We are a soil-survey contractor and build our own field equipment. Our crews walk trial plots with a moisture sensor, which is slow and gives uneven spacing. We need a small wheeled field research rover that carries the sensor along the alleys, stops for readings, logs position and takes commands by radio. One person unloads it from a van.

It works in daylight on short grass and bare soil, in dust, dew and spray from below, but not in steady rain. Sensors will move between seasons, so the structure must be altered and repaired with hand tools. The battery must change without tools. A stop control must be reachable from behind and from both sides.

We supply a 12 V 7 Ah sealed battery (151 x 65 x 94 mm, 2.4 kg), a laptop (340 x 236 mm, 2.3 kg), a satellite receiver (120 x 62 mm), a radio with a 200 mm whip antenna, and the sensor (M30 barrel, looking down).

Our workshop welds, machines, prints plastics and works wood. Local suppliers cast, mould, cut and fold sheet, plate, and make circuit boards.

| Need | Target or limit |
|---|---|
| Quantity | 1 a year |
| Size, moving parts at their worst | 1,050 x 800 x 700 mm high |
| Mass ready to run, without payload | 20 kg |
| Payload besides the laptop | 3 kg |
| Speed | 0.5 m/s |
| Run time, level grass, moving 60% of the time | 1.5 h |
| Slopes | climb 5°, cross 10° |
| Turning radius, middle of the rear | 1.0 m |
| Clear height away from the wheels | 90 mm |
| Stopping after a power cut, level ground | 0.3 m |
| Sensor window above ground | 80 to 140 mm |
| Material and bought parts, without what we supply | €1,500 |

---

I start with the push the rover needs. At about 17.4 kg plus 3 kg of payload it weighs 200 N. Climbing 5° takes 200 × 0.087 = 17 N, and I allow a tenth of the weight, 20 N, for drag on grass. That is 37 N at walking pace, so small cheap motors will do. The harder questions are grip, turning in narrow alleys and keeping the drive out of the dirt.

**Three wheels, one of them driven**

Four fixed wheels steered by skidding would be simple, but turning on the spot takes about 0.6 × 200 × 0.64 / 4 = 19 N·m. With 436 mm between the sides that is 44 N forward on one and back on the other, from two drives. A rigid four-wheeler also lifts a wheel on rough ground. I choose one driven rear wheel and two castors in front, 436 mm apart. One castor is steered and the other follows freely. Steering both would need a linkage that gives each its own angle.

All three wheels are the same bought 165 x 50 mm pneumatic wheel, and the castors use bought steel forks. The castor wheels trail 59 mm behind their swivels and stand 640 mm ahead of the rear axle.

**A frame that can be altered**

A welded frame would be stiff, but a sensor couldn't move without cutting it. I use sawn 16 x 16 x 1.5 mm tube in 6063-T6, pushed into printed joints and held by M4 bolts with captive locknuts. About 5.1 m of it weighs 1.2 kg. Steel of the same section would add 2.3 kg and use up nearly all my margin to 20 kg.

Two rails 128 mm apart run from the rear wheel to the front frame. I check them as plain beams, with twice the 200 N that the wheels carry, at the middle of 640 mm. Each rail sees 2 × 200 × 640 / 4 / 2 = 32,000 N·mm. Through a bolt hole its section modulus is about 296 mm³, so the stress is 108 MPa, and this alloy yields at 170 MPa or more. Diagonals and leg braces stiffen the rails, and outer rails splayed at 15° hold the wide front frame square.

The joints are ASA, which stands sunlight, with sockets of 16.4 mm. At one rover a year a mould would never pay, and milled clamps would cost more than the tube. Each joint is printed with its nut pockets facing up or sideways as its load allows.

The rear legs are solid bar. The axle nuts, tightened to 15 N·m, clamp with about 15 / (0.2 × 0.010) = 7,500 N, which would crush a tube. Collars pass through the printed axle blocks, so the clamped stack is metal only.

**Driving the wheel from above it**

A ride-on toy gearbox with a 550 motor gives 4.6 N·m at 80 rpm for far less than an industrial unit. Placed at the axle, its 52 mm radius would bring the unsealed case to about 30 mm above the ground. So it sits 286 mm up and drives through a 5 mm pitch toothed belt, 9 mm wide, from 48 teeth to 64. The wheel turns at 60 rpm, which is 0.52 m/s; the controller holds it to 0.5. With 5% belt loss the torque is 4.6 × 64/48 × 0.95 = 5.8 N·m, or 70 N at the tyre against the 37 N needed. The 14 N·m peak pulls the belt with 14 / 0.051 = 275 N, shared by some 23 teeth on the smaller pulley.

The gearbox axle lies in two printed sliders on the diagonals, and M6 rods push them up to tighten the belt. The same sliders carry the rear deck stays. Tightening therefore lifts the stays slightly: slots in the deck take the forward movement, and up to four 0.8 mm washers on each stay take the height.

**Steering and holding an angle**

About two thirds of the weight is in front, 67 N on each castor. Dragging a standing wheel round its swivel takes 0.6 × 67 × 0.059 = 2.4 N·m. A car window motor gives 3 N·m, 9 at its peak, and its worm holds without current. It can't stand on the swivel, so a 30 mm crank, a link and an equal arm on the fork carry the motion across 154 mm. A 4 mm spring pin holds the crank: 9 N·m at a 5 mm radius is 1.8 kN, against the 11.2 kN it bears.

An absolute encoder under the crank knows the angle at switch-on. It costs ground clearance, so I take a short one that hangs 35 mm below its bracket. The crank is milled, and the arm and link are laser-cut steel, zinc plated. The controller works within ±45°; the crank meets the motor housing at ±47.8°.

**Battery, stop circuit and leads**

The battery lies across the rails between the posts. A printed finger holds it down, and a detent pin parks that finger 20 mm higher for a change. A bought household tray hangs below for the controller and the moisture sensor, whose flange is 110 mm above the ground. The laptop, receiver and radio ride on a 530 x 396 x 2 mm deck of 6061-T6.

The stop button faces up on a shelf behind the deck. It drops two relays: one cuts the motor driver, and the other shorts the drive motor so that it brakes. A 30 A fuse guards the battery. The leads of the main switch and the charging socket, on the same shelf, are tied under the deck, clear of the drive pulley. Apart from the USB lead, the controller's leads have keyed plugs and dip under the hood's rim before they enter.

**Building it and changing a belt**

Each side is built flat, with the rail pushed through its sleeves before the leg goes on. Cross tubes join the sides; then come the drive, rear wheel, front frame, castors and steering. The boxes, tray, battery and deck follow. For a new belt the deck and the belt's future cover come off, the tension rods are slackened, one screw frees the gearbox, the drive lifts out of its open slots and the rear axle is drawn.

**What the brief gets**

- Quantity: met; nothing needs a production tool.
- Size: met. With the free castor swung forward the length is 923 mm; with it swung out and the other at its stop the width is about 693 mm. The antenna tip is at 607 mm.
- Mass: met on paper. My budget is 16.5 kg and the parts add up to nearer 17.4 kg; it must be weighed.
- Unloading by one person: not shown. Without laptop and battery 12.7 kg is left to lift, but the model has no grips; their places must be worked out.
- Payload: 3 kg near the deck's middle, to be tested. The front edge reaches 163 mm past its post and is nothing to lean on.
- Speed: met, 0.5 m/s under control.
- Run time: to be tested. A mean of 2.7 A for 1.5 h is 4.1 Ah, of about 4.8 Ah available at that rate.
- Climbing 5°: to be tested. The motor has enough, but a third of the weight on the driven wheel grips with only about 0.6 × 67 = 40 N against 37 N. That takes a grip of 0.55, which I can't count on in dew. Before release, weight must move back or the tyre get a coarser tread, and the sum be redone for wet grass.
- Crossing 10°: to be tested. With the free castor turned inwards the tipping line is about 90 mm from a centre of mass 270 mm up, so it should tip near 18°.
- Turning: met. At 45° the radius is 0.83 m to the left and 0.40 m to the right.
- Clear height: not shown under load. The encoder's cover is lowest, at 128 - 35 = 93 mm, which leaves 3 mm for the tyres and frame to give. That must be measured with the payload on; if they give more, I need a still shorter encoder. An encoder 52 mm long would come down to 76 mm and miss by 14 mm. The short one may cost more. Beside the rear wheel the pulley flange is only 27.5 mm up, and the belt's cover will reach lower still, so ruts and stones there need care.
- Stopping: to be tested. At 40 N of grip on 20 kg it takes 0.5² / (2 × 2) = 0.06 m, plus the relay's delay.
- Sensor height: met, about 110 mm.
- Position log and radio commands: the devices and leads are in the model; the software is still to be written and tried.
- Hand-tool repair, tool-free battery change and reach of the stop button: met by the layout.
- Cost: not costed; the parts must be priced against the €1,500 before release. The toy gearbox, window motor, bought castors, household tray and printed joints serve it.

There is no parking brake. The shorted motor lets the rover creep on a hard slope, so it must be parked across it. A printed chock for the rear wheel also travels with it, on a 0.6 m cord (not in the model yet) tied in the deck's rear hole. It hangs under the deck on a hook-and-loop pad, with the cord wound round it. On 5° the rover pushes with 17 N, and the wheel would need 67 × 0.58 = 39 N to climb the chock's 30° face. The chock itself needs a grip of about 0.58 on the ground, so its hold on a slope must be tested, and its face made shallower if it slides. The need to work in dust and spray is missed: the belt and gearbox are open to dirt, and in the rear drive only the bearings are sealed. The motor driver, radio and Hall switch are bare boards, and need covers or a sealing coat. The belt can also draw in a finger, so a removable cover must close off both pulleys and the belt, and shield the gearbox from spray. Its room beside the rear wheel has to be worked out: there are 4.5 mm between belt and tyre, and 8.5 mm between the pulley's bolt heads and the axle block, where the wheel's Hall switch also reaches in. It must allow for the drive's movement when the belt is tightened, and it adds some weight.

The model that follows still has the bare belt. I won't release it until that is put right.

design.py (build123d, millimetres) builds the pieces and their assembly, and ends with product, the parts list, where each made piece names the folder of its shop programs. Its other words: bodies: what moves as one, the first standing still; joins: how the copies of a body hold; joints: a tree, each at 0 in the pose drawn; stops: copies that meet at the end of a range; loops: pins that close a linkage; couples: gears, screws, belts and cables; rolls: how it runs on the floor; cables: drawn only; order: each copy with the way it comes from, and how far; show: about six seconds of the product at work; along: threaded on before the wire is fixed; carries: the load of its use; yearly: how many are made in a year; spec: the ratings, loads, sizes and flows of such a product; drives: what moves each axis; tools: tool points with their payload. Part 1 of 4:

FILE: design.py
"""Three-wheeled field research rover: square tubes in printed joints, one belt-driven rear wheel, one steered and one free castor."""
import math

from build123d import *


# Tubes and their printed joints
TUBE, TUBE_WALL, TUBE_ROUND = 16, 1.5, 0.4
SOCKET = TUBE + 0.4  # slides on the tube
JOINT, JOINT_ROUND = 28, 7  # section of a joint
LEAD_IN, RIM_BREAK = 0.6, 1.2
TUBE_STOP, BOLT_BACK, JOINT_LEG = 10, 25, 36  # from a joint's centre to the tube's end, to its bolt and to the socket's mouth
BUTT = 0.3  # gap between sleeves that follow each other
M3_HOLE, M4_HOLE, M5_HOLE, M6_HOLE, M8_HOLE, AXLE_HOLE = 3.4, 4.5, 5.5, 6.6, 9, 10.2
NUT_POCKET, NUT_SINK = 7.3, 2.4  # captive M4 locknut
INSERT = {3: (4, 6), 4: (5.6, 8.1), 6: (8, 6.8)}  # heat-set inserts: hole and length

# Main frame
FRAME_Z, RAIL_Y = 205, 64
CROSS_X = (243, 455)
SPLAY, SPLAY_Y, OUTER_RAIL = 15, 200, 431  # outer rails: angle, where they meet the rear beam, length
SPLAY_STOP, SPLAY_BOLT, SPLAY_MOUTH = 12, 28, 44  # along the outer rail from the rear beam
SPLAY_SLEEVE, SPLAY_BOLTS_Y = (-26, 20), (-18, 10)
FORK_JOINT_X, FORK_JOINT_DEPTH, FORK_JOINT_BOLT = 144, 31, 16
DIAGONAL, DIAGONAL_X = 25, 47  # slope, and where it meets the rail
DIAGONAL_STOP, DIAGONAL_BOLT, DIAGONAL_MOUTH, DIAGONAL_LENGTH = 46, 72, 88, 310
FOOT_END_X, FOOT_BOLT_X = 105, 74
BRACE, BRACE_X, BRACE_LENGTH = 35, 143, 128
BRACE_STOP, BRACE_TOP_BOLT, BRACE_TOP_MOUTH, BRACE_RAIL_BOLT_X = 28, 39, 54, 122
BRACE_LOW_BOLT, BRACE_LOW_MOUTH, BRACE_LEG_BOLT_Z, BRACE_SLEEVE_Z = 40, 56, 117, (103, 135)
LEG_END_Z, BLOCK_FLOOR = 67.5, 4
POST_X, POST_FRONT, POST_FOOT_TOP, POST_BOLTS_Z, POST_TOP_Z, HEAD_Z = 363, 11.5, 238, (226, 326), 336, 315
CAP_Z, CAP_BOLT_Z, FRONT_POST_TOP_Z = 359, 368, 378
DIAGONAL_END_BOLT = 10
HALL_PAD, HALL_Z, HALL_W, PILOT_HOLE = 3, 8, 15, 2.3  # the Hall module's seat

# Front frame
REAR_BEAM_X, FRONT_BEAM_X, END_Y, SHORT_Y = 624, 770, 300, 124
MIDDLE_X = (REAR_BEAM_X + FRONT_BEAM_X) / 2
PLATE_T, PLATE_INNER_Y, PLATE_LAP, PLATE_CLEAR, PLATE_ROUND = 3, 160, 7, 1, 2
PLATE_FRONT_Y, PLATE_END_X, PLATE_REAR_Y = (168, 207, 243), (MIDDLE_X - 19, MIDDLE_X + 19), 246
PLATE_Z = FRAME_Z - TUBE / 2 - PLATE_T
FILLER = TUBE - 2 * TUBE_WALL - 0.2  # plugs that keep the plates' bolts from crushing the tubes

# Wheels, 6.5 x 2 in, and castors
WHEEL_D, TYRE_W, BEAD_R, RIM_R, RIM_WEB = 165, 50, 38, 43, 3
AXLE_Z, AXLE_D, REAR_WHEEL_Y = WHEEL_D / 2, 10, 6
HUB_D, HUB_L, RIM_BOLT_R, RIM_BOLTS, TREAD_BLOCKS = 30, 44, 23, 3, 44
TREAD_GROOVES = ((-10, 1), (0, 0), (10, 1))  # across the tread, and how far it has dropped there
SIDEWALL_RIBS = (0.15, 0.72, 0.82)  # moulded rings, as shares of the way from bead to shoulder
BEARING_D, BEARING_W, BEARING_RING = 26, 8, 15.1  # 6000
SPACER_D, DUST_SLEEVE_D, DUST_SLEEVE_L = 14, 22, 26
AXLE_COLLAR_D, AXLE_COLLAR_L = 15, 6.5  # they stand proud of the axle blocks, so that the nuts clamp metal only
REAR_AXLE, REAR_AXLE_END_Y, REAR_THREADS = 215, -121, (48, 21)  # M10 on the near and the far end, plain between
AXLE_BOLT, AXLE_BOLT_THREAD = 90, 26  # ISO 4014: the castors' bearings sit on the plain shank
CASTOR_X, CASTOR_Y, TRAIL = 699, 218, 59
CASTOR_HOLES, CASTOR_TOP, CASTOR_T, FORK_GAP, CROWN_Z = (78, 92), (100, 114), 3, 70, 177
FORK_HALF = FORK_GAP / 2 + CASTOR_T

# Belt drive, HTD 5M
PITCH, BELT_TEETH, BELT_W, WHEEL_TEETH, DRIVE_TEETH = 5, 176, 9, 64, 48  # tooth counts
BELT_BACK, BELT_LAND, BELT_TOOTH = 1.17, 0.57, ((0.6, 1.9), (1.2, 1.3), (1.5, 0))  # half a tooth: along the belt, depth
GROOVE_W, GROOVE_DEPTH = 3.4, 2.3
FLANGE_T, WHEEL_FLANGE_D, DRIVE_FLANGE_D = 2.4, 110, 84
WHEEL_PULLEY_Z, WHEEL_FACE, HUB_BODY, HUB_BODY_D, HUB_RING_D = 28.5, 11, 8, 90, 60  # from the wheel's middle
HUB_NUT_Z, RIM_NUT_POCKET, RIM_NUT_SINK = WHEEL_PULLEY_Z - 4, 8.4, 6.8
PULLEY_BOLT_R, MAGNET_R, MAGNETS, MAGNET_SKIN = 37, 21, 6, 1.2
DRIVE_PULLEY_Y, DRIVE_FACE, DRIVE_BOLT_R = -33, 22, 20
SLIDER_Y, SLIDER_BORE, KNOB_D, KNOB_L, CHEEK_T = 46, 8, 32, 34, 25
ROD_RISE, ROD_LENGTH, FOOT_LUG, SLIDER_LUG, LUG_D, LUG_AT = 21, 120, 10, 8, 14, -19
STAY, STAY_Y, STAY_LENGTH, STAY_BOSS, STAY_TAP = 10, 62, 89, (16, 26), 12
STAY_PIN, STAY_PIN_Z = (3, 16), 5  # the spring pin through a stay's foot
SHIMS, SHIM_T = 2, 0.8  # washers on each stay; none to four level the deck once the belt is tight
TORQUE_SCREW, TORQUE_PILOT = (-12, -26), 3.8  # along and across the diagonal
GEARBOX_Y, GEARBOX_LOBES = (-1, 34), ((0, 0, 52), (-48, -15, 50), (-120, -18, 43))
GEARBOX_MOTOR, OUTPUT_D = (-132, -3), 54
DOGS, DOG_D, DOG_HUB_D, DOG_W, DOG_L, DOG_PLAY = 6, 42, 21.6, 7, 10, 0.2  # the gearbox's moulded drive dog

# Steering
MOTOR_X, MOTOR_Y, MOTOR_TURN, MOTOR_TOP_Z, MOTOR_BOSS_Z = 708, 64, 25, 198, 169
BLOCK_Y, BLOCK_W, BLOCK_BACK, BLOCK_SCREW = (12, 92), 16, 28, 20
EAR_Y, EAR_Z, HANGER_W = 103, 199, 22
CAN_U, CAN_Z, WORM_V, WORM_D, BRUSH_BOX = -29, 175, -37, 26, (44, 32, 14)
CRANK, CRANK_Z, CRANK_DROP, CRANK_H, CRANK_HUB_D, CRANK_EYE_D, CRANK_TAP = 30, 145, 8, 23, 27, 14, 10
STOP_LUG_R, HEEL_X, HORN_R = 5, 23, 24  # the crank's two end stops
MOTOR_SHAFT, MOTOR_SHAFT_DEPTH, CRANK_PIN, CRANK_PIN_TURN = 10, 12, (4, 24), 60
ENCODER_SHAFT, ENCODER_FLAT, COUPLING_D, COUPLING_L, COUPLING_BORE, COUPLING_Z = 6, 2.5, 16, 18, 7, 134
STEEL_T, LINK_W, LINK_BOW, LINK_EYE_D, BUSH_D, PIN_L = 3, 10, 8, 15, 7, 6
ARM_BOLTS_X, ARM_BOLT_Z, ARM_X, ARM_TOP_Z, PIN_HOLE = (-35, -5), 163, (10, 39), 172, 4.1
SHEET_T, BRACKET_Z, BRACKET_WEB_U = 2, 128, 47
BRACKET_LOW_V, BRACKET_TOP_V, BRACKET_TOP_U, BRACKET_SEAT_R = (-40, -12), (-84, -56), 25, 22
BRACKET_TAB_V, BRACKET_TAB_EYE = (-20, -2), 7  # the second foot, under the far motor block
ENCODER_D, ENCODER_L, ENCODER_FLANGE, ENCODER_PILOT, ENCODER_BOLT_R = 38, 35, 10, 20, 15

# Battery, 12 V 7 Ah
BATTERY = (65, 151, 94)
CRADLE_TOP, CRADLE_LIP, BATTERY_PLAY = 2, 4, 0.75  # play on each side, as such batteries vary by 1
BATTERY_X = (POST_X + POST_FRONT + CROSS_X[1] - JOINT / 2) / 2
BATTERY_Z = FRAME_Z + SOCKET / 2 + CRADLE_TOP
KEEPER_H, KEEPER_REACH, KEEPER_W, KEEPER_GAP = 18, 40, 12, 4
KEEPER_PIN_HOLE, KEEPER_RIB, KEEPER_PARK = 5.2, 1.5, 20  # pinned so much higher, it is clear of the battery
FOAM = (24, KEEPER_W, KEEPER_GAP)  # 6 thick as sold, drawn squeezed by a third
TABS = (22, 60)  # battery terminals

# The keeper's detent pin, as sold
KEEPER_D = 5  # pin diameter
KEEPER_GRIP = 30  # grip length, shoulder to ball
KEEPER_TIP = 6  # length past the grip
KEEPER_BALL = 2  # ball diameter
KEEPER_OUT = 0.45  # how far the ball stands out
KEEPER_SHOULDER = 8  # shoulder diameter
KEEPER_ST = 2  # shoulder thickness
KEEPER_TAB = 8  # height of the flattened end above the shoulder
KEEPER_TT = 3  # thickness of the flattened end
KEEPER_EYE = 2.4  # hole for the ring
KEEPER_WIRE = 1.5  # ring wire
KEEPER_RING = 22  # ring, outer diameter

# Tray and controller
TRAY_X, TRAY_TOP, TRAY_FOOT, TRAY_H, TRAY_T, TRAY_RIM = 356, (320, 234), (294, 212), 52, 2, 7
TRAY_RIBS, TRAY_RIB_PITCH, TRAY_RIB = 7, 35.5, (22, 26, 4)
DRAINS, DRAIN_D = (264, 180), 6
HANGER_X, HANGER_L, HANGER_H, HANGER_SINK, STANDOFF = (327, 483), 26, 42, 3, 60
HANGER_Z = FRAME_Z + JOINT / 2 - HANGER_H
TRAY_Z = HANGER_Z - STANDOFF - TRAY_T
BOARD, BOARD_HOLES, BOARD_AT, BOARD_RISE = (100, 70, 1.6), (90, 60), (392, 0), 10
BOARD_SOCKETS = {"supply": (-33, 28), "stop": (-22, 28), "coil": (-10.5, 28), "deck": (2, 28), "driver": (23.25, 28), "encoder": (-8, -28),
    "moisture": (12, -28), "hall": (28, -28)}
HOOD, HOOD_WALL, HOOD_SCREWS, HOOD_ARCH, USB_ARCH = (110, 120, 40), 2, (99, 109), (84, 10), (14, 23)  # over the controller
USB_SOCKET_Z, USB_GRIP = 7.3, 22  # the Nano's mini-B socket above the board's underside, and how far its plug stands out
PROBE_AT, PROBE_D = (476, -32), 30

# Driver box
SADDLE_X, SADDLE_L, SADDLE, SADDLE_BOSS, SHELF_T, SHELF_BOLT_Y = (516, 575), 22, 23, (11, 20), 8, 28
BOX_X, BOX, BOX_WALL, BOX_BOSSES = 541, (86, 96, 42), 3, (74, 84)
BOX_Z = FRAME_Z - SADDLE / 2 + SHELF_T
BOX_RIM, BOX_WINDOW = (1.5, 2.4), (60, 15)
RELAY_X, RELAY_Y, RELAY_TAB, FUSE_EARS, FUSE_Z, SMALL_FUSES_X = 4, 14.5, 22, 19, 30, 4  # relays and small fuses
RELAY_CONTACTS, RELAY_COIL = ((-9, 0, 9), 8), ((-4, 4), 20)  # tabs: across, and their height
MINI_FUSE, FUSE_PITCH = (10.9, 16, 3.8), 12.4

# Deck and what it carries
DECK, DECK_X, DECK_Z, DECK_SLOT, DECK_ROUND, DECK_TIE_HOLES = (530, 396), 353, 390, 12, 3, ((110, -152), (603, -152))
DECK_TOP = DECK_Z + SHEET_T
LAPTOP, LAPTOP_AT, LAPTOP_TURN, PAD = (236, 340), (219, 13), 5.5, (30, 30, 3)
BARREL_SEAMS, SEAM = (104, 146, 158), 0.8
RADIO_BASE, RADIO_AT, RADIO_TURN, RADIO_FLOOR = (178, 106, 6), (493, -88), -3, 2.4
RADIO_BOARD, RADIO_BOARD_AT, RADIO_HOLES, BASE_SCREWS = (84, 56, 1.6), (-36, -14), (76, 48), ((60, -34), (58, 24), (-70, 36))
RADIO_RISE, ANTENNA_AT, SECOND_SMA, SMA_D, SMA_H = 9, (-3, -12), (-20, 14), 6.35, 10
RECEIVER, RECEIVER_AT, PUCK_AT, HUB_AT = (120, 62, 16), (557, 109), (546, 24), (462, 21)
USB_X, STRAPS_X, STRAP = -10, (-62.5, -8.2), (3.6, 1.2)
PUCK_TURN, HUB_TURN, ADAPTER_AT, ADAPTER_L, MOUNT_AT = 15, 10, (366, -54, 424), 48, (604, 178)
HARNESS_X, HARNESS_Y, HARNESS_DROP, HARNESS_LANES = (170, 290, 410), 30, 7.5, (-3.6, -0.6, 2, 4.1)  # ties of the switch panel's leads under the deck
MOUNT_SLOT_Z, MOUNT_SLOT_H, HARNESS_LOOP = 3, 2, (10.4, 5)
PANEL_Y, PANEL_W, PANEL_OUT, PANEL_IN, PANEL_DROP = 34, 116, 62, 45, 18  # the shelf behind the deck
PANEL_T, PANEL_BEAM, PANEL_BOLT_X, PANEL_ROW_X, PANEL_ROW_Y = 3, 10, 14, -38, (-30, -4, 26)  # main switch, charging socket, stop button
SWITCH_TABS, SWITCH_DEPTH, STOP_DEPTH, CHARGE_TAGS, CHARGE_DEPTH = (-9.5, 9.5), 28, 37, (0, 4), 18.5
CHOCK, CHOCK_AT = (66, 50, 40), (150, -152)  # under the deck, beside the tie hole that takes its cord

MIN, MAX = (Align.CENTER, Align.CENTER, Align.MIN), (Align.CENTER, Align.CENTER, Align.MAX)
X, Y, Z = Vector(1, 0, 0), Vector(0, 1, 0), Vector(0, 0, 1)
O = Vector(0, 0, 0)
SIDES = {"near": -1, "far": 1}


def rising(angle):
    """Unit vector in the side view."""
    return Vector(math.cos(math.radians(angle)), 0, math.sin(math.radians(angle)))


def heading(angle):
    """Unit vector in the plan."""
    return Vector(math.cos(math.radians(angle)), math.sin(math.radians(angle)), 0)


def facing(origin, way):
    """The plane at origin that looks along way, upright or level."""
    return Plane(origin, Z.cross(way) if abs(way.Z) < 0.99 else X, way)


def seat(origin, way):
    """The place of a screw, nut or washer whose own z points along way."""
    return Location(facing(Vector(origin), way))


def through(centre, way, width=JOINT):
    """The place of a bolt's head on a joint of that width."""
    return seat(centre + way * width / 2, way)


def behind(place, grip):
    """The place of the nut on a bolt."""
    return place * Pos(0, 0, -grip) * Rot(180, 0, 0)


def side_view(y):
    """The sketch plane across the rover at y; it looks to the near side."""
    return Plane.XZ.offset(-y)


# Sizes that follow from those above
UP_DIAGONAL, OFF_DIAGONAL, UP_BRACE, BACK_OUTER = rising(DIAGONAL), rising(DIAGONAL + 90), rising(BRACE), heading(180 - SPLAY)
BRACE_LEG_Z = FRAME_Z - BRACE_X * math.tan(math.radians(BRACE))
BRACE_LOW_STOP = BRACE_X / UP_BRACE.X - BRACE_STOP - BRACE_LENGTH
OUTER_END = Vector(REAR_BEAM_X, -SPLAY_Y, FRAME_Z) + BACK_OUTER * (SPLAY_STOP + OUTER_RAIL)
DIAGONAL_END = Vector(DIAGONAL_X, 0, FRAME_Z) + UP_DIAGONAL * (DIAGONAL_STOP + DIAGONAL_LENGTH)
WHEEL_PITCH_R, DRIVE_PITCH_R = (teeth * PITCH / (2 * math.pi) for teeth in (WHEEL_TEETH, DRIVE_TEETH))
FREE_BELT = PITCH * (BELT_TEETH - (WHEEL_TEETH + DRIVE_TEETH) / 2)
CENTRES = (FREE_BELT + math.sqrt(FREE_BELT**2 - 8 * (WHEEL_PITCH_R - DRIVE_PITCH_R) ** 2)) / 4
FOOT_FROM_AXLE = Vector(DIAGONAL_X, 0, FRAME_Z - AXLE_Z)
SLIDER_T = math.sqrt(CENTRES**2 - FOOT_FROM_AXLE.dot(OFF_DIAGONAL) ** 2) - FOOT_FROM_AXLE.dot(UP_DIAGONAL)
DRIVE = Vector(DIAGONAL_X, 0, FRAME_Z) + UP_DIAGONAL * SLIDER_T
BELT_SLOPE = math.degrees(math.atan2(DRIVE.Z - AXLE_Z, DRIVE.X))
BELT_LEAN = math.asin((WHEEL_PITCH_R - DRIVE_PITCH_R) / CENTRES)
BELT_RUN = CENTRES * math.cos(BELT_LEAN)
BELT_Y = REAR_WHEEL_Y - WHEEL_PULLEY_Z - WHEEL_FACE / 2
TORQUE_AT = UP_DIAGONAL * TORQUE_SCREW[0] + OFF_DIAGONAL * TORQUE_SCREW[1]
STAY_TOP = DECK_Z - SHIMS * SHIM_T
STAY_FLOOR = STAY_TOP - STAY_LENGTH - DRIVE.Z
LINK = math.hypot(CASTOR_X - MOTOR_X, CASTOR_Y - MOTOR_Y)
LINK_TURN = math.degrees(math.atan2(CASTOR_Y - MOTOR_Y, CASTOR_X - MOTOR_X))
MOTOR = Location((MOTOR_X, MOTOR_Y, 0), (0, 0, MOTOR_TURN))
UNDER_JOINTS = FRAME_Z - JOINT / 2
MOTOR_BOSSES = [*(Vector(FRONT_BEAM_X - BLOCK_SCREW, y, UNDER_JOINTS) for y in BLOCK_Y), Vector(MIDDLE_X, EAR_Y, EAR_Z)]
CRADLE_L = CROSS_X[1] - JOINT / 2 - POST_X - POST_FRONT - 2 * BUTT
BATTERY_TOP = BATTERY_Z + BATTERY[2]
KEEPER_Z = BATTERY_TOP + KEEPER_GAP
KEEPER_HOLES_Z = (KEEPER_Z + KEEPER_H / 2, KEEPER_Z + KEEPER_H / 2 + KEEPER_PARK)
# One way the crank's flank meets the corner of the motor's brush box, the other way its horn meets the worm housing.
BRUSH_CORNER = Vector(CAN_U + BRUSH_BOX[0] / 2, WORM_V + BRUSH_BOX[2])
END_STOP = -math.degrees(math.atan2(BRUSH_CORNER.Y, BRUSH_CORNER.X) + math.asin(CRANK_HUB_D / 2 / BRUSH_CORNER.length)) - MOTOR_TURN
WORM_FLANK_U = CAN_U + math.sqrt(WORM_D**2 / 4 - (CAN_Z - CRANK_Z - CRANK_H) ** 2)
HORN_TURN = math.degrees(math.acos((WORM_FLANK_U + STOP_LUG_R) / HORN_R)) + MOTOR_TURN - END_STOP
COLLAR_INNER_Y, COLLAR_OUTER_Y = RAIL_Y - TUBE / 2 - AXLE_COLLAR_L, RAIL_Y + TUBE / 2 + AXLE_COLLAR_L
SPACERS = {
    "wheel spacer": (FORK_GAP - HUB_L) / 2,
    "bearing spacer": HUB_L - 2 * BEARING_W,
    "far spacer": COLLAR_INNER_Y - REAR_WHEEL_Y - HUB_L / 2,
    "pulley spacer": COLLAR_INNER_Y + REAR_WHEEL_Y - HUB_L / 2,
}
AXLE_SEAT_D = AXLE_D - 0.02  # for the 6000 bearings
ENCODER_STUB = ENCODER_SHAFT - 0.04  # slides into the coupling
DRIVE_AXLE = 2 * (SLIDER_Y + SLIDER_BORE) - 1  # end play of 1 in the sliders
COLLAR_D, COLLAR_L, COLLAR_AT = 13, 3, DRIVE_AXLE / 2 - DRIVE_PULLEY_Y - BEARING_W  # the bearing's shoulder


def on_motor(point):
    """A point of the rover in the steering motor's own axes."""
    return (MOTOR.inverse() * Pos(point)).position


# Each tube: length, places of its upright bolt holes, places of its level bolt holes
INSET = BOLT_BACK - TUBE_STOP
SHORT = FRONT_BEAM_X - REAR_BEAM_X - 2 * TUBE_STOP
HALF_BEAM, HALF_CROSS = END_Y - TUBE_STOP, RAIL_Y - TUBE_STOP
TUBES = {
    "rail": (REAR_BEAM_X - 2 * TUBE_STOP, [x - TUBE_STOP for x in (*CROSS_X, *HANGER_X)],
        [x - TUBE_STOP for x in (BOLT_BACK, FOOT_BOLT_X, BRACE_RAIL_BOLT_X, POST_X, REAR_BEAM_X - BOLT_BACK)]),
    "outer rail": (OUTER_RAIL, [OUTER_RAIL - FORK_JOINT_BOLT], [SPLAY_BOLT - SPLAY_STOP]),
    "diagonal": (DIAGONAL_LENGTH, [], [DIAGONAL_BOLT - DIAGONAL_STOP, DIAGONAL_LENGTH - DIAGONAL_END_BOLT]),
    "brace": (BRACE_LENGTH, [], [BRACE_LOW_BOLT - BRACE_LOW_STOP, BRACE_LENGTH - BRACE_TOP_BOLT + BRACE_STOP]),
    "leg": (FRAME_Z - TUBE_STOP - LEG_END_Z, [], [z - LEG_END_Z for z in (BRACE_LEG_BOLT_Z, FRAME_Z - BOLT_BACK)]),
    "rear post": (POST_TOP_Z - FRAME_Z - TUBE_STOP, [], [z - FRAME_Z - TUBE_STOP for z in POST_BOLTS_Z]),
    "front post": (FRONT_POST_TOP_Z - FRAME_Z - TUBE_STOP, [], [z - FRAME_Z - TUBE_STOP for z in (FRAME_Z + BOLT_BACK, CAP_BOLT_Z)]),
    "cross tube": (2 * HALF_CROSS, [], [INSET, HALF_CROSS, 2 * HALF_CROSS - INSET]),
    "end tube": (SHORT, [INSET, SHORT - INSET, *(x - REAR_BEAM_X - TUBE_STOP for x in PLATE_END_X)], []),
    "short tube": (SHORT, [SHORT / 2], [INSET, SHORT - INSET]),
    "rear beam": (2 * HALF_BEAM, [HALF_BEAM + SHORT_Y, *(HALF_BEAM + s * y for s in (-1, 1)
        for y in (RAIL_Y, PLATE_REAR_Y, END_Y - BOLT_BACK, *(SPLAY_Y - b for b in SPLAY_BOLTS_Y)))], []),
    "front beam": (2 * HALF_BEAM, [*(HALF_BEAM + y for y in (SHORT_Y, *BLOCK_Y)),
        *(HALF_BEAM + s * y for s in (-1, 1) for y in (*PLATE_FRONT_Y, END_Y - BOLT_BACK))], []),
}
OTHER_HOLES = {  # level holes that take no M4 bolt: place and size
    "leg": [(AXLE_Z - LEG_END_Z, AXLE_HOLE)],
    "front post": [(z - FRAME_Z - TUBE_STOP, KEEPER_PIN_HOLE) for z in KEEPER_HOLES_Z],
}
SOLID = ("leg",)  # square bar, as the rear axle's nuts would crush a tube

# Heads of the bolts on each joint, in the joint's own axes
CORNER_BOLTS = [through(X * BOLT_BACK, Z), through(Y * BOLT_BACK, Z)]
TEE_BOLTS = [through(O, Z), through(X * BOLT_BACK, -Y)]
FOOT_BOLTS = [through(X * (FOOT_BOLT_X - DIAGONAL_X), -Y), through(UP_DIAGONAL * DIAGONAL_BOLT, -Y)]
BRACE_HEAD_BOLTS = [through(X * (BRACE_RAIL_BOLT_X - BRACE_X), -Y), through(UP_BRACE * -BRACE_TOP_BOLT, -Y)]
BRACE_FOOT_BOLTS = [through(Z * (BRACE_LEG_BOLT_Z - BRACE_LEG_Z), -Y), through(UP_BRACE * BRACE_LOW_BOLT, -Y)]
POST_FOOT_BOLTS = [through(O, -Y), through(Z * (POST_BOLTS_Z[0] - FRAME_Z), -Y)]
HEAD_DIAGONAL_END = DIAGONAL_END - Vector(POST_X, 0, HEAD_Z)
POST_HEAD_BOLTS = [through(Z * (POST_BOLTS_Z[1] - HEAD_Z), -Y), through(HEAD_DIAGONAL_END - UP_DIAGONAL * DIAGONAL_END_BOLT, -Y)]
CAP_BOLTS = [through(Z * (CAP_BOLT_Z - CAP_Z), -Y)]
KEEPER_PIN_SEAT = seat((0, JOINT / 2 + KEEPER_RIB, KEEPER_H / 2), Y)
UPRIGHT_BOLT = [through(O, Z)]
FORK_JOINT_FLOOR = OUTER_END - Vector(FORK_JOINT_X, -RAIL_Y, FRAME_Z)


def handed(v, side):
    """A vector of the near side, for either side."""
    return Vector(v.X, -side * v.Y, v.Z)


def fork_joint_bolts(side):
    return [through(handed(FORK_JOINT_FLOOR - BACK_OUTER * FORK_JOINT_BOLT, side), Z)]


def splay_bolts(side):
    return [*(through(handed(Y * y, side), Z) for y in SPLAY_BOLTS_Y), through(handed(BACK_OUTER * SPLAY_BOLT, side), handed(heading(270 - SPLAY), side))]


# ---------------------------------------------------------------- features that the joints share


def square(plane, size, radius=0):
    with BuildSketch(plane) as section:
        RectangleRounded(size, size, radius) if radius else Rectangle(size, size)
    return section.sketch


def hexagon(plane, flats):
    with BuildSketch(plane) as section:
        RegularPolygon(flats / 2, 6, major_radius=False)
    return section.sketch


def sleeve(start, way, length, size=JOINT, radius=JOINT_ROUND):
    """The rounded body round a tube."""
    extrude(square(facing(start, way), size, radius), amount=length, dir=way)


def soften(part, point):
    """Rounds the edge of the slanted end face at that point."""
    fillet(part.faces().sort_by_distance(point)[0].edges(), RIM_BREAK)


def socket(mouth, way, depth, size=SOCKET, both_ends=False):
    """The square room for a tube, with its lead-in."""
    extrude(square(facing(mouth, way), size), amount=depth, dir=way, mode=Mode.SUBTRACT)
    for start, inward in [(mouth, way), (mouth + way * depth, -way)][: 1 + both_ends]:
        loft([square(facing(start, inward), size + 2 * LEAD_IN), square(facing(start + inward * LEAD_IN, inward), size)], ruled=True, mode=Mode.SUBTRACT)


def bore(place, d, depth):
    """A flat-bottomed hole under a seat."""
    with Locations(place):
        Cylinder(d / 2, depth, align=MAX, mode=Mode.SUBTRACT)


def bolt_holes(places, width=JOINT):
    """M4 clearance holes, each with the pocket for its nut."""
    for place in places:
        bore(place, M4_HOLE, width)
        extrude(hexagon(Plane(behind(place, width - NUT_SINK)), NUT_POCKET), amount=NUT_SINK, mode=Mode.SUBTRACT)


def insert_hole(place, d):
    hole, length = INSERT[d]
    bore(place, hole, length + 1.5)


def tapped_hole(place, d, core, depth):
    """A blind thread, with the drilled hole and its point under it."""
    bore(place, d, depth)
    bore(place, core, depth + 3)
    with Locations(place * Pos(0, 0, -depth - 4)):
        Cone(0, core / 2, 1, align=MIN, mode=Mode.SUBTRACT)


# ---------------------------------------------------------------- tubes


def frame_tube(name):
    length, upright, level = TUBES[name]
    with BuildPart() as tube:
        with BuildSketch(Plane.YZ):
            RectangleRounded(TUBE, TUBE, TUBE_ROUND)
            if name not in SOLID:
                Rectangle(TUBE - 2 * TUBE_WALL, TUBE - 2 * TUBE_WALL, mode=Mode.SUBTRACT)
        extrude(amount=length)
        for places, way in ((upright, Z), (level, Y)):
            for x in places:
                bore(through(X * x, way, TUBE), M4_HOLE, TUBE)
        for x, d in OTHER_HOLES.get(name, ()):
            bore(through(X * x, Y, TUBE), d, TUBE)
    return tube.part


def make_rail():
    return frame_tube("rail")


def make_outer_rail():
    return frame_tube("outer rail")


def make_diagonal():
    return frame_tube("diagonal")


def make_brace():
    return frame_tube("brace")


def make_leg():
    return frame_tube("leg")


def make_rear_post():
    return frame_tube("rear post")


def make_front_post():
    return frame_tube("front post")


def make_cross_tube():
    return frame_tube("cross tube")


def make_end_tube():
    return frame_tube("end tube")


def make_short_tube():
    return frame_tube("short tube")


def make_rear_beam():
    return frame_tube("rear beam")


def make_front_beam():
    return frame_tube("front beam")


def make_deck_stay():
    with BuildPart() as stay:
        Box(STAY, STAY, STAY_LENGTH, align=MIN)
        tapped_hole(Pos(0, 0, STAY_LENGTH), 4, 3.3, STAY_TAP)  # M4 for the deck's screw
        bore(through(Z * STAY_PIN_Z, Y, STAY), STAY_PIN[0], STAY)
    return stay.part


# ---------------------------------------------------------------- printed joints


def make_tube_plug():
    with BuildPart() as plug:
        Box(SHORT, FILLER, FILLER, align=(Align.MIN, Align.CENTER, Align.CENTER))
        chamfer(plug.edges().group_by(Axis.X)[-1], LEAD_IN)
        with BuildSketch():  # one slot takes the bolts of any of the tubes
            SlotCenterPoint((SHORT, 0), (INSET, 0), M4_HOLE)
        extrude(amount=FILLER, both=True, mode=Mode.SUBTRACT)
    return plug.part


def make_corner_joint():
    bend = JOINT / 2 + 2
    with BuildPart() as joint:
        revolve(square(facing(X * bend, X), JOINT, JOINT_ROUND), Axis((bend, bend, 0), -Z), 90)
        for way in (X, Y):
            sleeve(way * bend, way, JOINT_LEG - bend)
        for way in (X, Y):
            socket(way * JOINT_LEG, -way, JOINT_LEG - TUBE_STOP)
        bolt_holes(CORNER_BOLTS)
    return joint.part


def make_t_joint():
    with BuildPart() as joint:
        sleeve(Y * -JOINT / 2, Y, JOINT)
        sleeve(O, X, JOINT_LEG)
        socket(Y * -JOINT / 2, Y, JOINT, both_ends=True)
        socket(X * JOINT_LEG, -X, JOINT_LEG - TUBE_STOP)
        bolt_holes(TEE_BOLTS)
    return joint.part


def fork_joint(side):
    """Where an outer rail runs into a rail; it is shut in between the brace head and a T joint."""
    length, mouth = CROSS_X[0] - JOINT / 2 - BUTT - FORK_JOINT_X, FORK_JOINT_FLOOR - BACK_OUTER * FORK_JOINT_DEPTH
    with BuildPart() as joint:
        extrude(square(facing(mouth, -BACK_OUTER), JOINT, JOINT_ROUND), amount=length + JOINT,
            dir=(Y * -1.5 - mouth).normalized())  # runs out into the rail's sleeve
        split(bisect_by=Plane.YZ)
        soften(joint, mouth)
        with BuildSketch():  # the web between the two
            Polygon((0, 0), tuple(mouth + BACK_OUTER * RIM_BREAK)[:2], (length, -JOINT / 2), (length, 0), align=None)
        extrude(amount=JOINT / 2, both=True)
        sleeve(O, X, length)
        socket(O, X, length, both_ends=True)
        socket(mouth, BACK_OUTER, FORK_JOINT_DEPTH)
        bolt_holes(fork_joint_bolts(-1))
        if side > 0:
            mirror(about=Plane.XZ, mode=Mode.REPLACE)
    return joint.part


def make_near_fork_joint():
    return fork_joint(-1)


def make_far_fork_joint():
    return fork_joint(1)


def splay_joint(side):
    """Where an outer rail meets the rear beam."""
    start, end = SPLAY_SLEEVE
    with BuildPart() as joint:
        sleeve(O, BACK_OUTER, SPLAY_MOUTH)
        soften(joint, BACK_OUTER * SPLAY_MOUTH)
        sleeve(Y * start, Y, end - start)
        socket(Y * start, Y, end - start, both_ends=True)
        socket(BACK_OUTER * SPLAY_MOUTH, -BACK_OUTER, SPLAY_MOUTH - SPLAY_STOP)
        bolt_holes(splay_bolts(-1))
        if side > 0:
            mirror(about=Plane.XZ, mode=Mode.REPLACE)
    return joint.part


def make_near_splay_joint():
    return splay_joint(-1)


def make_far_splay_joint():
    return splay_joint(1)


def lug(centre, half_base):
    """The outline of a tension rod's lug that stands on a diagonal's sleeve."""
    with BuildSketch(Plane(centre, Y, UP_DIAGONAL)) as outline:
        with Locations((0, ROD_RISE)):
            Circle(LUG_D / 2)
        with Locations((0, JOINT / 2 - JOINT_ROUND)):
            Rectangle(2 * half_base, 2)
        make_hull()
    return outline.sketch


def make_diagonal_foot():
    start, end = JOINT_LEG + BUTT - DIAGONAL_X, FOOT_END_X - DIAGONAL_X
    with BuildPart() as joint:
        sleeve(O, UP_DIAGONAL, DIAGONAL_MOUTH)
        extrude(lug(UP_DIAGONAL * DIAGONAL_MOUTH, JOINT / 2 - 2), amount=FOOT_LUG, dir=-UP_DIAGONAL)
        soften(joint, UP_DIAGONAL * DIAGONAL_MOUTH)
        with Locations((end, 0, JOINT / 2 + BUTT)):  # room for the brace head
            Box(JOINT, 2 * JOINT, JOINT, align=(Align.MIN, Align.CENTER, Align.MAX), mode=Mode.SUBTRACT)
        sleeve(X * start, X, end - start)
        socket(X * start, X, end - start, both_ends=True)
        socket(UP_DIAGONAL * DIAGONAL_MOUTH, -UP_DIAGONAL, DIAGONAL_MOUTH - DIAGONAL_STOP)
        bore(seat(UP_DIAGONAL * DIAGONAL_MOUTH + OFF_DIAGONAL * ROD_RISE, UP_DIAGONAL), M6_HOLE, FOOT_LUG)
        bolt_holes(FOOT_BOLTS)
    return joint.part


def make_brace_head():
    start, end = FOOT_END_X + BUTT - BRACE_X, FORK_JOINT_X - BUTT - BRACE_X
    with BuildPart() as joint:
        sleeve(O, -UP_BRACE, BRACE_TOP_MOUTH)
        soften(joint, UP_BRACE * -BRACE_TOP_MOUTH)
        split(bisect_by=Plane.YZ.offset(end), keep=Keep.BOTTOM)
        with Locations((start, 0, -JOINT / 2 - BUTT)):  # room for the diagonal foot
            Box(JOINT, 2 * JOINT, JOINT, align=(Align.MAX, Align.CENTER, Align.MIN), mode=Mode.SUBTRACT)
        sleeve(X * start, X, end - start)
        socket(X * start, X, end - start, both_ends=True)
        socket(UP_BRACE * -BRACE_TOP_MOUTH, UP_BRACE, BRACE_TOP_MOUTH - BRACE_STOP)
        bolt_holes(BRACE_HEAD_BOLTS)
    return joint.part


def make_brace_foot():
    low, high = (z - BRACE_LEG_Z for z in BRACE_SLEEVE_Z)
    with BuildPart() as joint:
        sleeve(O, UP_BRACE, BRACE_LOW_MOUTH)
        soften(joint, UP_BRACE * BRACE_LOW_MOUTH)
        split(bisect_by=Plane.XY.offset(low))
        sleeve(Z * low, Z, high - low)
        socket(Z * low, Z, high - low, both_ends=True)
        socket(UP_BRACE * BRACE_LOW_MOUTH, -UP_BRACE, BRACE_LOW_MOUTH - BRACE_LOW_STOP)
        bolt_holes(BRACE_FOOT_BOLTS)
    return joint.part


HALL_SCREW = seat((JOINT / 2 + HALL_PAD, 0, HALL_Z), X)  # on the axle block


def make_axle_block():
    low, high = LEG_END_Z - AXLE_Z, BRACE_SLEEVE_Z[0] - BUTT - AXLE_Z
    pad, ledge, top = HALL_SCREW.position.X, HALL_Z - HALL_W / 2 - BUTT, HALL_Z + 8
    with BuildPart() as block:
        sleeve(Z * (low - BLOCK_FLOOR), Z, high - low + BLOCK_FLOOR, radius=3.5)
        chamfer(block.edges().group_by(Axis.Z)[0], 1)
        with BuildSketch(Plane.XZ):  # the Hall module's pad, with a ledge that keeps it from turning
            Polygon((JOINT / 2, ledge - 6), (pad + 1.2, ledge - 1.2), (pad + 1.2, ledge), (pad, ledge), (pad, top), (JOINT / 2, top), align=None)
        extrude(amount=10, both=True)
        socket(Z * high, -Z, high - low)
        bore(through(O, Y), AXLE_COLLAR_D + 0.4, JOINT)
        bore(HALL_SCREW, PILOT_HOLE, pad - SOCKET / 2)
    return block.part


def make_post_foot():
    top = POST_FOOT_TOP - FRAME_Z
    with BuildPart() as joint:
        with BuildSketch(Plane.YZ.offset(-JOINT / 2)):
            with Locations((0, -JOINT / 2)):
                RectangleRounded(JOINT, top + JOINT / 2, JOINT_ROUND - 3, align=(Align.CENTER, Align.MIN))
        extrude(amount=JOINT / 2 + POST_FRONT)
        socket(X * -JOINT / 2, X, JOINT / 2 + POST_FRONT, both_ends=True)
        socket(Z * top, -Z, top - TUBE_STOP)
        bolt_holes(POST_FOOT_BOLTS)
    return joint.part


def make_post_head():
    height = DECK_Z - HEAD_Z
    with BuildPart() as joint:
        sleeve(O, Z, height)
        split(bisect_by=Plane.YZ.offset(POST_FRONT), keep=Keep.BOTTOM)  # the battery lifts past it
        socket(O, Z, POST_TOP_Z - HEAD_Z)
        socket(HEAD_DIAGONAL_END - UP_DIAGONAL * JOINT, UP_DIAGONAL, JOINT)
        bolt_holes(POST_HEAD_BOLTS)
        insert_hole(Pos(0, 0, height), 4)
    return joint.part


def make_post_cap():
    height = DECK_Z - CAP_Z
    with BuildPart() as cap:
        sleeve(O, Z, height)
        socket(O, Z, FRONT_POST_TOP_Z - CAP_Z)
        bolt_holes(CAP_BOLTS)
        insert_hole(Pos(0, 0, height), 4)
    return cap.part


def make_battery_keeper():
    with BuildPart() as keeper:
        sleeve(O, Z, KEEPER_H)
        with BuildSketch(Plane.XZ):  # the finger over the battery
            Polygon((0, 0), (0, KEEPER_H), (-JOINT / 2, KEEPER_H), (-KEEPER_REACH, KEEPER_H / 3), (-KEEPER_REACH, 0), align=None)
        extrude(amount=KEEPER_W / 2, both=True)
        with Locations(KEEPER_PIN_SEAT):  # makes up the pin's grip
            Box(KEEPER_W, KEEPER_H, KEEPER_RIB, align=MAX)
        socket(O, Z, KEEPER_H, both_ends=True)
        bore(KEEPER_PIN_SEAT, KEEPER_PIN_HOLE, JOINT + KEEPER_RIB)
    return keeper.part


def make_battery_cradle():
    top, lip = SOCKET / 2 + CRADLE_TOP, BATTERY[1] / 2 + BATTERY_PLAY - RAIL_Y
    with BuildPart() as cradle:
        with BuildSketch(Plane.YZ) as section:
            with Locations((0, -JOINT / 2)):
                Rectangle(JOINT, JOINT / 2 + top, align=(Align.CENTER, Align.MIN))
            fillet(section.vertices().group_by(Axis.Y)[0], JOINT_ROUND)
            with Locations((-lip, -CRADLE_LIP)):  # the lip that keeps the battery from sliding out
                Rectangle(CRADLE_LIP, top + 2 * CRADLE_LIP, align=(Align.MAX, Align.MIN))
        extrude(amount=CRADLE_L / 2, both=True)
        socket(X * -CRADLE_L / 2, X, CRADLE_L, both_ends=True)
    return cradle.part


def make_tray_hanger():
    with BuildPart() as hanger:
        with BuildSketch(Plane.YZ) as section:
            with Locations((0, JOINT / 2)):
                Rectangle(JOINT, HANGER_H, align=(Align.CENTER, Align.MAX))
            fillet(section.vertices().group_by(Axis.Y)[-1], JOINT_ROUND)
            fillet(section.vertices().group_by(Axis.Y)[0], 2)
        extrude(amount=HANGER_L / 2, both=True)
        socket(X * -HANGER_L / 2, X, HANGER_L, both_ends=True)
        bore(UPRIGHT_BOLT[0], M4_HOLE, HANGER_H)
        bore(UPRIGHT_BOLT[0], 7.6, HANGER_SINK)
    return hanger.part


SHELF_TOP = BOX_Z - FRAME_Z
SHELF_BOLT = Pos(0, RAIL_Y - SHELF_BOLT_Y, SHELF_TOP)


def make_box_saddle():
    boss_d, boss_top = SADDLE_BOSS
    with BuildPart() as saddle:
        sleeve(X * -SADDLE_L / 2, X, SADDLE_L, SADDLE, 4)
        with Locations((0, 0, SHELF_TOP)):  # the shelf under the driver box
            Box(SADDLE_L, RAIL_Y - SHELF_BOLT_Y + SHELF_T, SHELF_T, align=(Align.CENTER, Align.MIN, Align.MAX))
        Cylinder(boss_d / 2, boss_top, align=MIN)
        socket(X * -SADDLE_L / 2, X, SADDLE_L, both_ends=True)
        insert_hole(Pos(0, 0, boss_top), 4)
        bore(Pos(0, 0, boss_top), M4_HOLE, boss_top)
        bolt_holes([SHELF_BOLT], SHELF_T)
    return saddle.part


def stay_pin_seat(side):
    return seat((0, side * (SLIDER_Y + CHEEK_T), STAY_FLOOR + STAY_PIN_Z), Y * side)


def slider(side):
    """Carries one end of the drive axle and a deck stay; the tension rod pushes it up the diagonal."""
    inner, rail, top = side * SLIDER_Y, Y * side * RAIL_Y, ROD_RISE + LUG_D / 2
    with BuildPart() as block:
        with Locations(seat(Y * inner, Y * side)):
            Cylinder(KNOB_D / 2, KNOB_L, align=MIN)
        fillet(block.edges().group_by(Axis.Y)[-1 if side > 0 else 0], 4)
        with BuildSketch(side_view(inner)) as cheek:  # the stay's socket and the rod's lug
            Rectangle(*STAY_BOSS, align=(Align.CENTER, Align.MIN))
            with Locations(Rot(0, 0, DIAGONAL)):
                Polygon((LUG_AT, top), (LUG_AT, SOCKET / 2 + 1), (0, SOCKET / 2 + 1), (0, JOINT / 2), (LUG_AT + SLIDER_LUG, JOINT / 2), (LUG_AT + SLIDER_LUG, top),
                    align=None)
            fillet(cheek.vertices().filter_by(lambda v: v.X < LUG_AT or v.Y > STAY_BOSS[1] - 1), 2)
        extrude(amount=CHEEK_T, dir=Y * side)
        if side > 0:  # the ear for the gearbox's torque screw
            with BuildSketch(side_view(inner)):
                SlotCenterPoint((0.7 * TORQUE_AT.X, 0.7 * TORQUE_AT.Z), (TORQUE_AT.X, TORQUE_AT.Z), LUG_D + 2)
            extrude(amount=JOINT, dir=Y)
            bore(seat(TORQUE_AT + Y * inner, -Y), M5_HOLE, JOINT)
        socket(rail - UP_DIAGONAL * KNOB_D, UP_DIAGONAL, 2 * KNOB_D)
        socket(Vector(0, side * STAY_Y, STAY_BOSS[1]), -Z, STAY_BOSS[1] - STAY_FLOOR, STAY + SOCKET - TUBE)
        bore(stay_pin_seat(side), STAY_PIN[0] + 0.2, CHEEK_T)
        with BuildSketch(side_view(inner)):  # the axle drops in from above, and the belt pulls it home
            SlotCenterPoint((0, KNOB_D), (0, 0), AXLE_HOLE)
        extrude(amount=SLIDER_BORE, dir=Y * side, mode=Mode.SUBTRACT)
        bore(seat(rail + UP_DIAGONAL * LUG_AT + OFF_DIAGONAL * ROD_RISE, -UP_DIAGONAL), M6_HOLE, SLIDER_LUG)
    return block.part


def make_near_slider():
    return slider(-1)


def make_far_slider():
    return slider(1)


def make_motor_block():
    with BuildPart() as block:
        with BuildSketch(Plane.XZ) as outline:
            with Locations((-BLOCK_BACK, 0)):
                Rectangle(BLOCK_BACK + JOINT / 2 + 4, JOINT, align=(Align.MIN, Align.CENTER))
            fillet(outline.vertices().group_by(Axis.X)[-1], JOINT / 2 - 1)
            fillet(outline.vertices().group_by(Axis.X)[0], 2)
        extrude(amount=BLOCK_W / 2, both=True)
        socket(Y * -BLOCK_W / 2, Y, BLOCK_W, both_ends=True)
        bore(UPRIGHT_BOLT[0], M4_HOLE, JOINT)
        bore(through(X * -BLOCK_SCREW, Z), M5_HOLE, JOINT)
    return block.part


def make_motor_hanger():
    with BuildPart() as hanger:
        sleeve(X * -HANGER_W / 2, X, HANGER_W)
        with BuildSketch(Plane.XY.offset(EAR_Z - FRAME_Z)):
            with Locations((0, EAR_Y - SHORT_Y)):
                Circle(HANGER_W / 2)
            Rectangle(HANGER_W, SHORT_Y - EAR_Y, align=(Align.CENTER, Align.MAX))
        extrude(amount=FRAME_Z + JOINT / 2 - EAR_Z)
        socket(X * -HANGER_W / 2, X, HANGER_W, both_ends=True)
        bolt_holes(UPRIGHT_BOLT)
        bore(through(Y * (EAR_Y - SHORT_Y), Z), M5_HOLE, JOINT)
    return hanger.part


# ---------------------------------------------------------------- printed pulleys and housings


def belt_point(s, h):
    """The point s along the belt from the top of the wheel pulley, h outside the pitch line."""
    r1, r2, a = WHEEL_PITCH_R, DRIVE_PITCH_R, BELT_LEAN
    wrap = r2 * (math.pi - 2 * a)
    if s < BELT_RUN:
        return (r1 + h) * math.sin(a) + s * math.cos(a), (r1 + h) * math.cos(a) - s * math.sin(a)
    if s < BELT_RUN + wrap:
        turn = math.pi / 2 - a - (s - BELT_RUN) / r2
        return CENTRES + (r2 + h) * math.cos(turn), (r2 + h) * math.sin(turn)
    if (s := s - BELT_RUN - wrap) < BELT_RUN:
        return CENTRES + (r2 + h) * math.sin(a) - s * math.cos(a), -(r2 + h) * math.cos(a) - s * math.sin(a)
    turn = a - math.pi / 2 - (s - BELT_RUN) / r1
    return (r1 + h) * math.cos(turn), (r1 + h) * math.sin(turn)


def toothed(plane, teeth, centre, tooth):
    """A pulley's outline, with a groove under that tooth of the belt."""
    x, y = belt_point((tooth + 0.5) * PITCH, 0)
    outside = teeth * PITCH / (2 * math.pi) - BELT_LAND
    with BuildSketch(plane) as outline:
        Circle(outside)
        with PolarLocations(outside, teeth, start_angle=BELT_SLOPE + math.degrees(math.atan2(y, x - centre))):
            SlotOverall(2 * GROOVE_DEPTH, GROOVE_W, mode=Mode.SUBTRACT)
    return outline.sketch


def ring_of(radius, count, z, start=0, way=Z):
    """Seats on a bolt circle."""
    return [seat(heading(start + 360 * k / count) * radius + Z * z, way) for k in range(count)]


PULLEY_FACE_Z = WHEEL_PULLEY_Z + WHEEL_FACE + FLANGE_T
PULLEY_BOLTS = ring_of(PULLEY_BOLT_R, 2, PULLEY_FACE_Z, 95)
HUB_INSERTS = [place * Pos(0, 0, -WHEEL_FACE - FLANGE_T) for place in PULLEY_BOLTS]
MAGNET_SEATS = ring_of(MAGNET_R, MAGNETS, PULLEY_FACE_Z - MAGNET_SKIN, 30, -Z)
DRIVE_SCREWS = ring_of(DRIVE_BOLT_R, 4, FLANGE_T, 45)


def make_wheel_pulley():
    with BuildPart() as pulley:
        extrude(toothed(Plane.XY.offset(WHEEL_PULLEY_Z), WHEEL_TEETH, 0, BELT_TEETH - 1), amount=WHEEL_FACE)
        with Locations((0, 0, PULLEY_FACE_Z)):
            Cylinder(WHEEL_FLANGE_D / 2, FLANGE_T, align=MAX)
        with Locations((0, 0, WHEEL_PULLEY_Z)):  # pilot in the hub
            Cylinder(HUB_D / 2, 3, align=MAX)
        bore(Pos(0, 0, PULLEY_FACE_Z), DUST_SLEEVE_D + 3, PULLEY_FACE_Z)
        for place in PULLEY_BOLTS:
            bore(place, M6_HOLE, WHEEL_FACE + FLANGE_T)
        for place in ring_of(RIM_BOLT_R, RIM_BOLTS, WHEEL_PULLEY_Z, way=-Z):  # room for the hub's nuts
            bore(place, 10, 5.6)
        for place in ring_of(MAGNET_R, MAGNETS, WHEEL_PULLEY_Z, 30, -Z):
            bore(place, 6.3, WHEEL_FACE + FLANGE_T - MAGNET_SKIN)
    return pulley.part


def make_pulley_hub():
    with BuildPart() as hub:
        with Locations((0, 0, WHEEL_PULLEY_Z)):
            Cylinder(WHEEL_FLANGE_D / 2, FLANGE_T, align=MAX)
            Cylinder(HUB_BODY_D / 2, HUB_BODY, align=MAX)
            Cylinder(HUB_RING_D / 2, WHEEL_PULLEY_Z - RIM_WEB / 2, align=MAX)
        bore(Pos(0, 0, WHEEL_PULLEY_Z), HUB_D + 0.4, WHEEL_PULLEY_Z)
        chamfer(hub.edges().group_by(Axis.Z)[0], LEAD_IN)
        for place in ring_of(RIM_BOLT_R, RIM_BOLTS, WHEEL_PULLEY_Z):
            bore(place, M5_HOLE, WHEEL_PULLEY_Z)
            bore(place, 12, WHEEL_PULLEY_Z - HUB_NUT_Z)
        for head in ring_of(RIM_BOLT_R, RIM_BOLTS, -RIM_WEB / 2, way=-Z):  # the nuts that hold the rim's halves together also take the torque
            extrude(hexagon(Plane(behind(head, RIM_WEB)), RIM_NUT_POCKET), amount=RIM_NUT_SINK, mode=Mode.SUBTRACT)
        for place in HUB_INSERTS:
            insert_hole(place, 6)
    return hub.part


def drive_dog(plane, play=0):
    """The star on the gearbox's output, or with play its room in the pulley."""
    with BuildSketch(plane) as star:
        Circle(DOG_HUB_D / 2 + play)
        with PolarLocations(DOG_D / 4, DOGS):
            RectangleRounded(DOG_D / 2 + 2 * play, DOG_W + 2 * play, 2)
    return star.sketch

def make_drive_pulley():
    with BuildPart() as pulley:
        extrude(toothed(Plane.XY, DRIVE_TEETH, CENTRES, int(BELT_RUN / PITCH) + 2), amount=-DRIVE_FACE)
        with Locations((0, 0, -DRIVE_FACE)):
            Cylinder(DRIVE_FLANGE_D / 2, FLANGE_T, align=MAX)
        bore(Pos(0, 0, 0), DOG_HUB_D + 2 * DOG_PLAY, DRIVE_FACE + FLANGE_T)
        extrude(drive_dog(Plane.XY.offset(-DRIVE_FACE - FLANGE_T), DOG_PLAY), amount=DOG_L + 0.6, mode=Mode.SUBTRACT)
        bore(Pos(0, 0, 0), BEARING_D, BEARING_W)  # seat of a 6000 bearing
        Cone(BEARING_D / 2, BEARING_D / 2 + LEAD_IN, LEAD_IN, align=MAX, mode=Mode.SUBTRACT)
        for place in DRIVE_SCREWS:
            bore(place, PILOT_HOLE, FLANGE_T + 9)
    return pulley.part


def make_drive_flange():
    with BuildPart() as flange:
        Cylinder(DRIVE_FLANGE_D / 2, FLANGE_T, align=MIN)
        Hole(BEARING_D / 2 - 2)  # its rim keeps the bearing in
        with Locations(*DRIVE_SCREWS):
            Hole(M3_HOLE / 2)
    return flange.part


BOX_FLOOR_BOLTS = [Pos(x - BOX_X, s * SHELF_BOLT_Y, BOX_WALL) for x in SADDLE_X for s in (-1, 1)]
BOX_INSERTS = [Pos(0, 0, BOX[2]) * place for place in GridLocations(*BOX_BOSSES, 2, 2)]
FUSE_SEATS = [seat((-BOX[0] / 2, 0, FUSE_Z), -X), seat((SMALL_FUSES_X, BOX[1] / 2, FUSE_Z), Y)]
FUSE_SCREWS = [place * Pos(s * FUSE_EARS, 0, 0) for place in FUSE_SEATS for s in (-1, 1)]
RELAY_SEATS = [Pos(RELAY_X, s * RELAY_Y, BOX_WALL) for s in (1, -1)]
RELAY_BOLTS = [place * Pos(RELAY_TAB, 0, 0) for place in RELAY_SEATS]


def make_driver_box():
    length, width, height = BOX
    with BuildPart() as box:
        with BuildSketch():
            RectangleRounded(length, width, 6)
        extrude(amount=height)
        with BuildSketch(Plane.XY.offset(height)):  # rim
            RectangleRounded(length + 2 * BOX_RIM[0], width + 2 * BOX_RIM[0], 6 + BOX_RIM[0])
        extrude(amount=-BOX_RIM[1])
        with BuildSketch(Plane.XY.offset(BOX_WALL)):
            RectangleRounded(length - 2 * BOX_WALL, width - 2 * BOX_WALL, 3)
            with GridLocations(*BOX_BOSSES, 2, 2):  # corner posts for the driver's screws
                Circle(5, mode=Mode.SUBTRACT)
        extrude(amount=height, mode=Mode.SUBTRACT)
        with Locations((-length / 2, 0, BOX_WALL + 3)):  # window for the relays' leads
            Box(3 * BOX_WALL, *BOX_WINDOW, align=MIN, mode=Mode.SUBTRACT)
        for place in BOX_INSERTS:
            insert_hole(place, 3)
        for place in (*BOX_FLOOR_BOLTS, *RELAY_BOLTS):
            bore(place, M4_HOLE, BOX_WALL)
        for place in FUSE_SCREWS:
            bore(place, M3_HOLE, BOX_WALL)
    return box.part


RADIO_POSTS = [Pos(*RADIO_BOARD_AT, RADIO_RISE) * place for place in GridLocations(*RADIO_HOLES, 2, 2)]
BASE_BOLTS = [Pos(x, y, RADIO_BASE[2]) for x, y in BASE_SCREWS]


def make_radio_base():
    length, width, height = RADIO_BASE
    with BuildPart() as base:
        with BuildSketch():
            RectangleRounded(length, width, 5)
        extrude(amount=height)
        with BuildSketch(Plane.XY.offset(RADIO_FLOOR)):
            RectangleRounded(length - 5, width - 5, 3)
        extrude(amount=height, mode=Mode.SUBTRACT)
        for place in (*RADIO_POSTS, *BASE_BOLTS):
            with Locations(place):
                Cylinder(4, place.position.Z, align=MAX)
        for place in RADIO_POSTS:
            bore(place, PILOT_HOLE, RADIO_RISE)
        for place in BASE_BOLTS:
            bore(place, M3_HOLE, height)
        with Locations(*[(x, 0) for x in STRAPS_X]):  # grooves for the two straps
            Box(STRAP[0] + 0.8, width, STRAP[1] + 0.2, align=MIN, mode=Mode.SUBTRACT)
    return base.part


PANEL_H = PANEL_DROP + PANEL_T
PANEL_BOLTS = [Pos(PANEL_BOLT_X, s * (PANEL_W - PANEL_BEAM) / 2, 0) for s in (-1, 1)]
SWITCH_SEAT, CHARGE_SEAT, STOP_SEAT = (Pos(PANEL_ROW_X, y, -PANEL_DROP) for y in PANEL_ROW_Y)


def make_switch_panel():  # a shelf behind the deck: the stop button looks up, and is open from both sides and the rear
    with BuildPart() as panel:
        with Locations((0, 0, -PANEL_DROP)):
            Box(PANEL_OUT, PANEL_W, PANEL_T, align=(Align.MAX, Align.CENTER, Align.MAX))
        for side in SIDES.values():  # beams
            with BuildSketch(side_view(side * PANEL_W / 2)):
                Polygon((-PANEL_OUT, -PANEL_H), (PANEL_IN, -PANEL_H), (PANEL_IN, 0), (0, 0), (-PANEL_OUT, PANEL_T - PANEL_DROP), align=None)
            extrude(amount=PANEL_BEAM, dir=Y * -side)
        fillet(panel.edges().filter_by(Axis.Z).filter_by(lambda e: abs(e.center().Y) > PANEL_W / 2 - 1).group_by(Axis.X)[0], 5)
        for place in PANEL_BOLTS:
            bore(place, M4_HOLE, PANEL_H)
        bore(STOP_SEAT, 16.2, PANEL_T)  # 16 mm stop button
        for place in (SWITCH_SEAT, CHARGE_SEAT):  # M12 bushes
            bore(place, 12.2, PANEL_T)
    return panel.part


HOOD_POSTS = list(GridLocations(*HOOD_SCREWS, 2, 2))


def make_controller_hood():
    """Keeps rain and spray off the board. The leads dip under its rim, so that water drips off them outside."""
    length, width, height = HOOD
    with BuildPart() as hood:
        with BuildSketch():
            RectangleRounded(length, width, 5)
        extrude(amount=height)
        chamfer(hood.edges().group_by(Axis.Z)[-1], 1)
        with BuildSketch():
            RectangleRounded(length - 2 * HOOD_WALL, width - 2 * HOOD_WALL, 5 - HOOD_WALL)
            with Locations(*HOOD_POSTS):
                Rectangle(8, 8, mode=Mode.SUBTRACT)
        extrude(amount=height - HOOD_WALL, mode=Mode.SUBTRACT)
        Box(HOOD_ARCH[0], width, HOOD_ARCH[1], align=MIN, mode=Mode.SUBTRACT)
        with Locations((length / 2, 0)):  # for the USB plug
            Box(3 * HOOD_WALL, *USB_ARCH, align=MIN, mode=Mode.SUBTRACT)
        for place in HOOD_POSTS:
            bore(behind(place, 0), PILOT_HOLE, 10)
    return hood.part


def make_wheel_chock():
    """A wedge of 30 degrees for the rear wheel, as it is stowed, tip down. Its cord is not drawn."""
    length, width, height = CHOCK
    with BuildPart() as chock:
        with BuildSketch(Plane.XZ):
            Polygon((0, 0), (height, 0), (2, -length), (0, -length), align=None)
        extrude(amount=width / 2, both=True)
        with Locations(*[(0, 0, -15 - 10 * k) for k in range(4)]):  # grooves in the sole, to bite into turf
            Box(6, width, 4, mode=Mode.SUBTRACT)
        bore(seat((height / 2, width / 2, -8), Y), 5, width)  # for the cord
    return chock.part


# ---------------------------------------------------------------- sheet, turned and milled pieces

PLATE_SCREWS = [*((FRONT_BEAM_X, y) for y in PLATE_FRONT_Y), *((x, END_Y) for x in PLATE_END_X), (REAR_BEAM_X, PLATE_REAR_Y)]
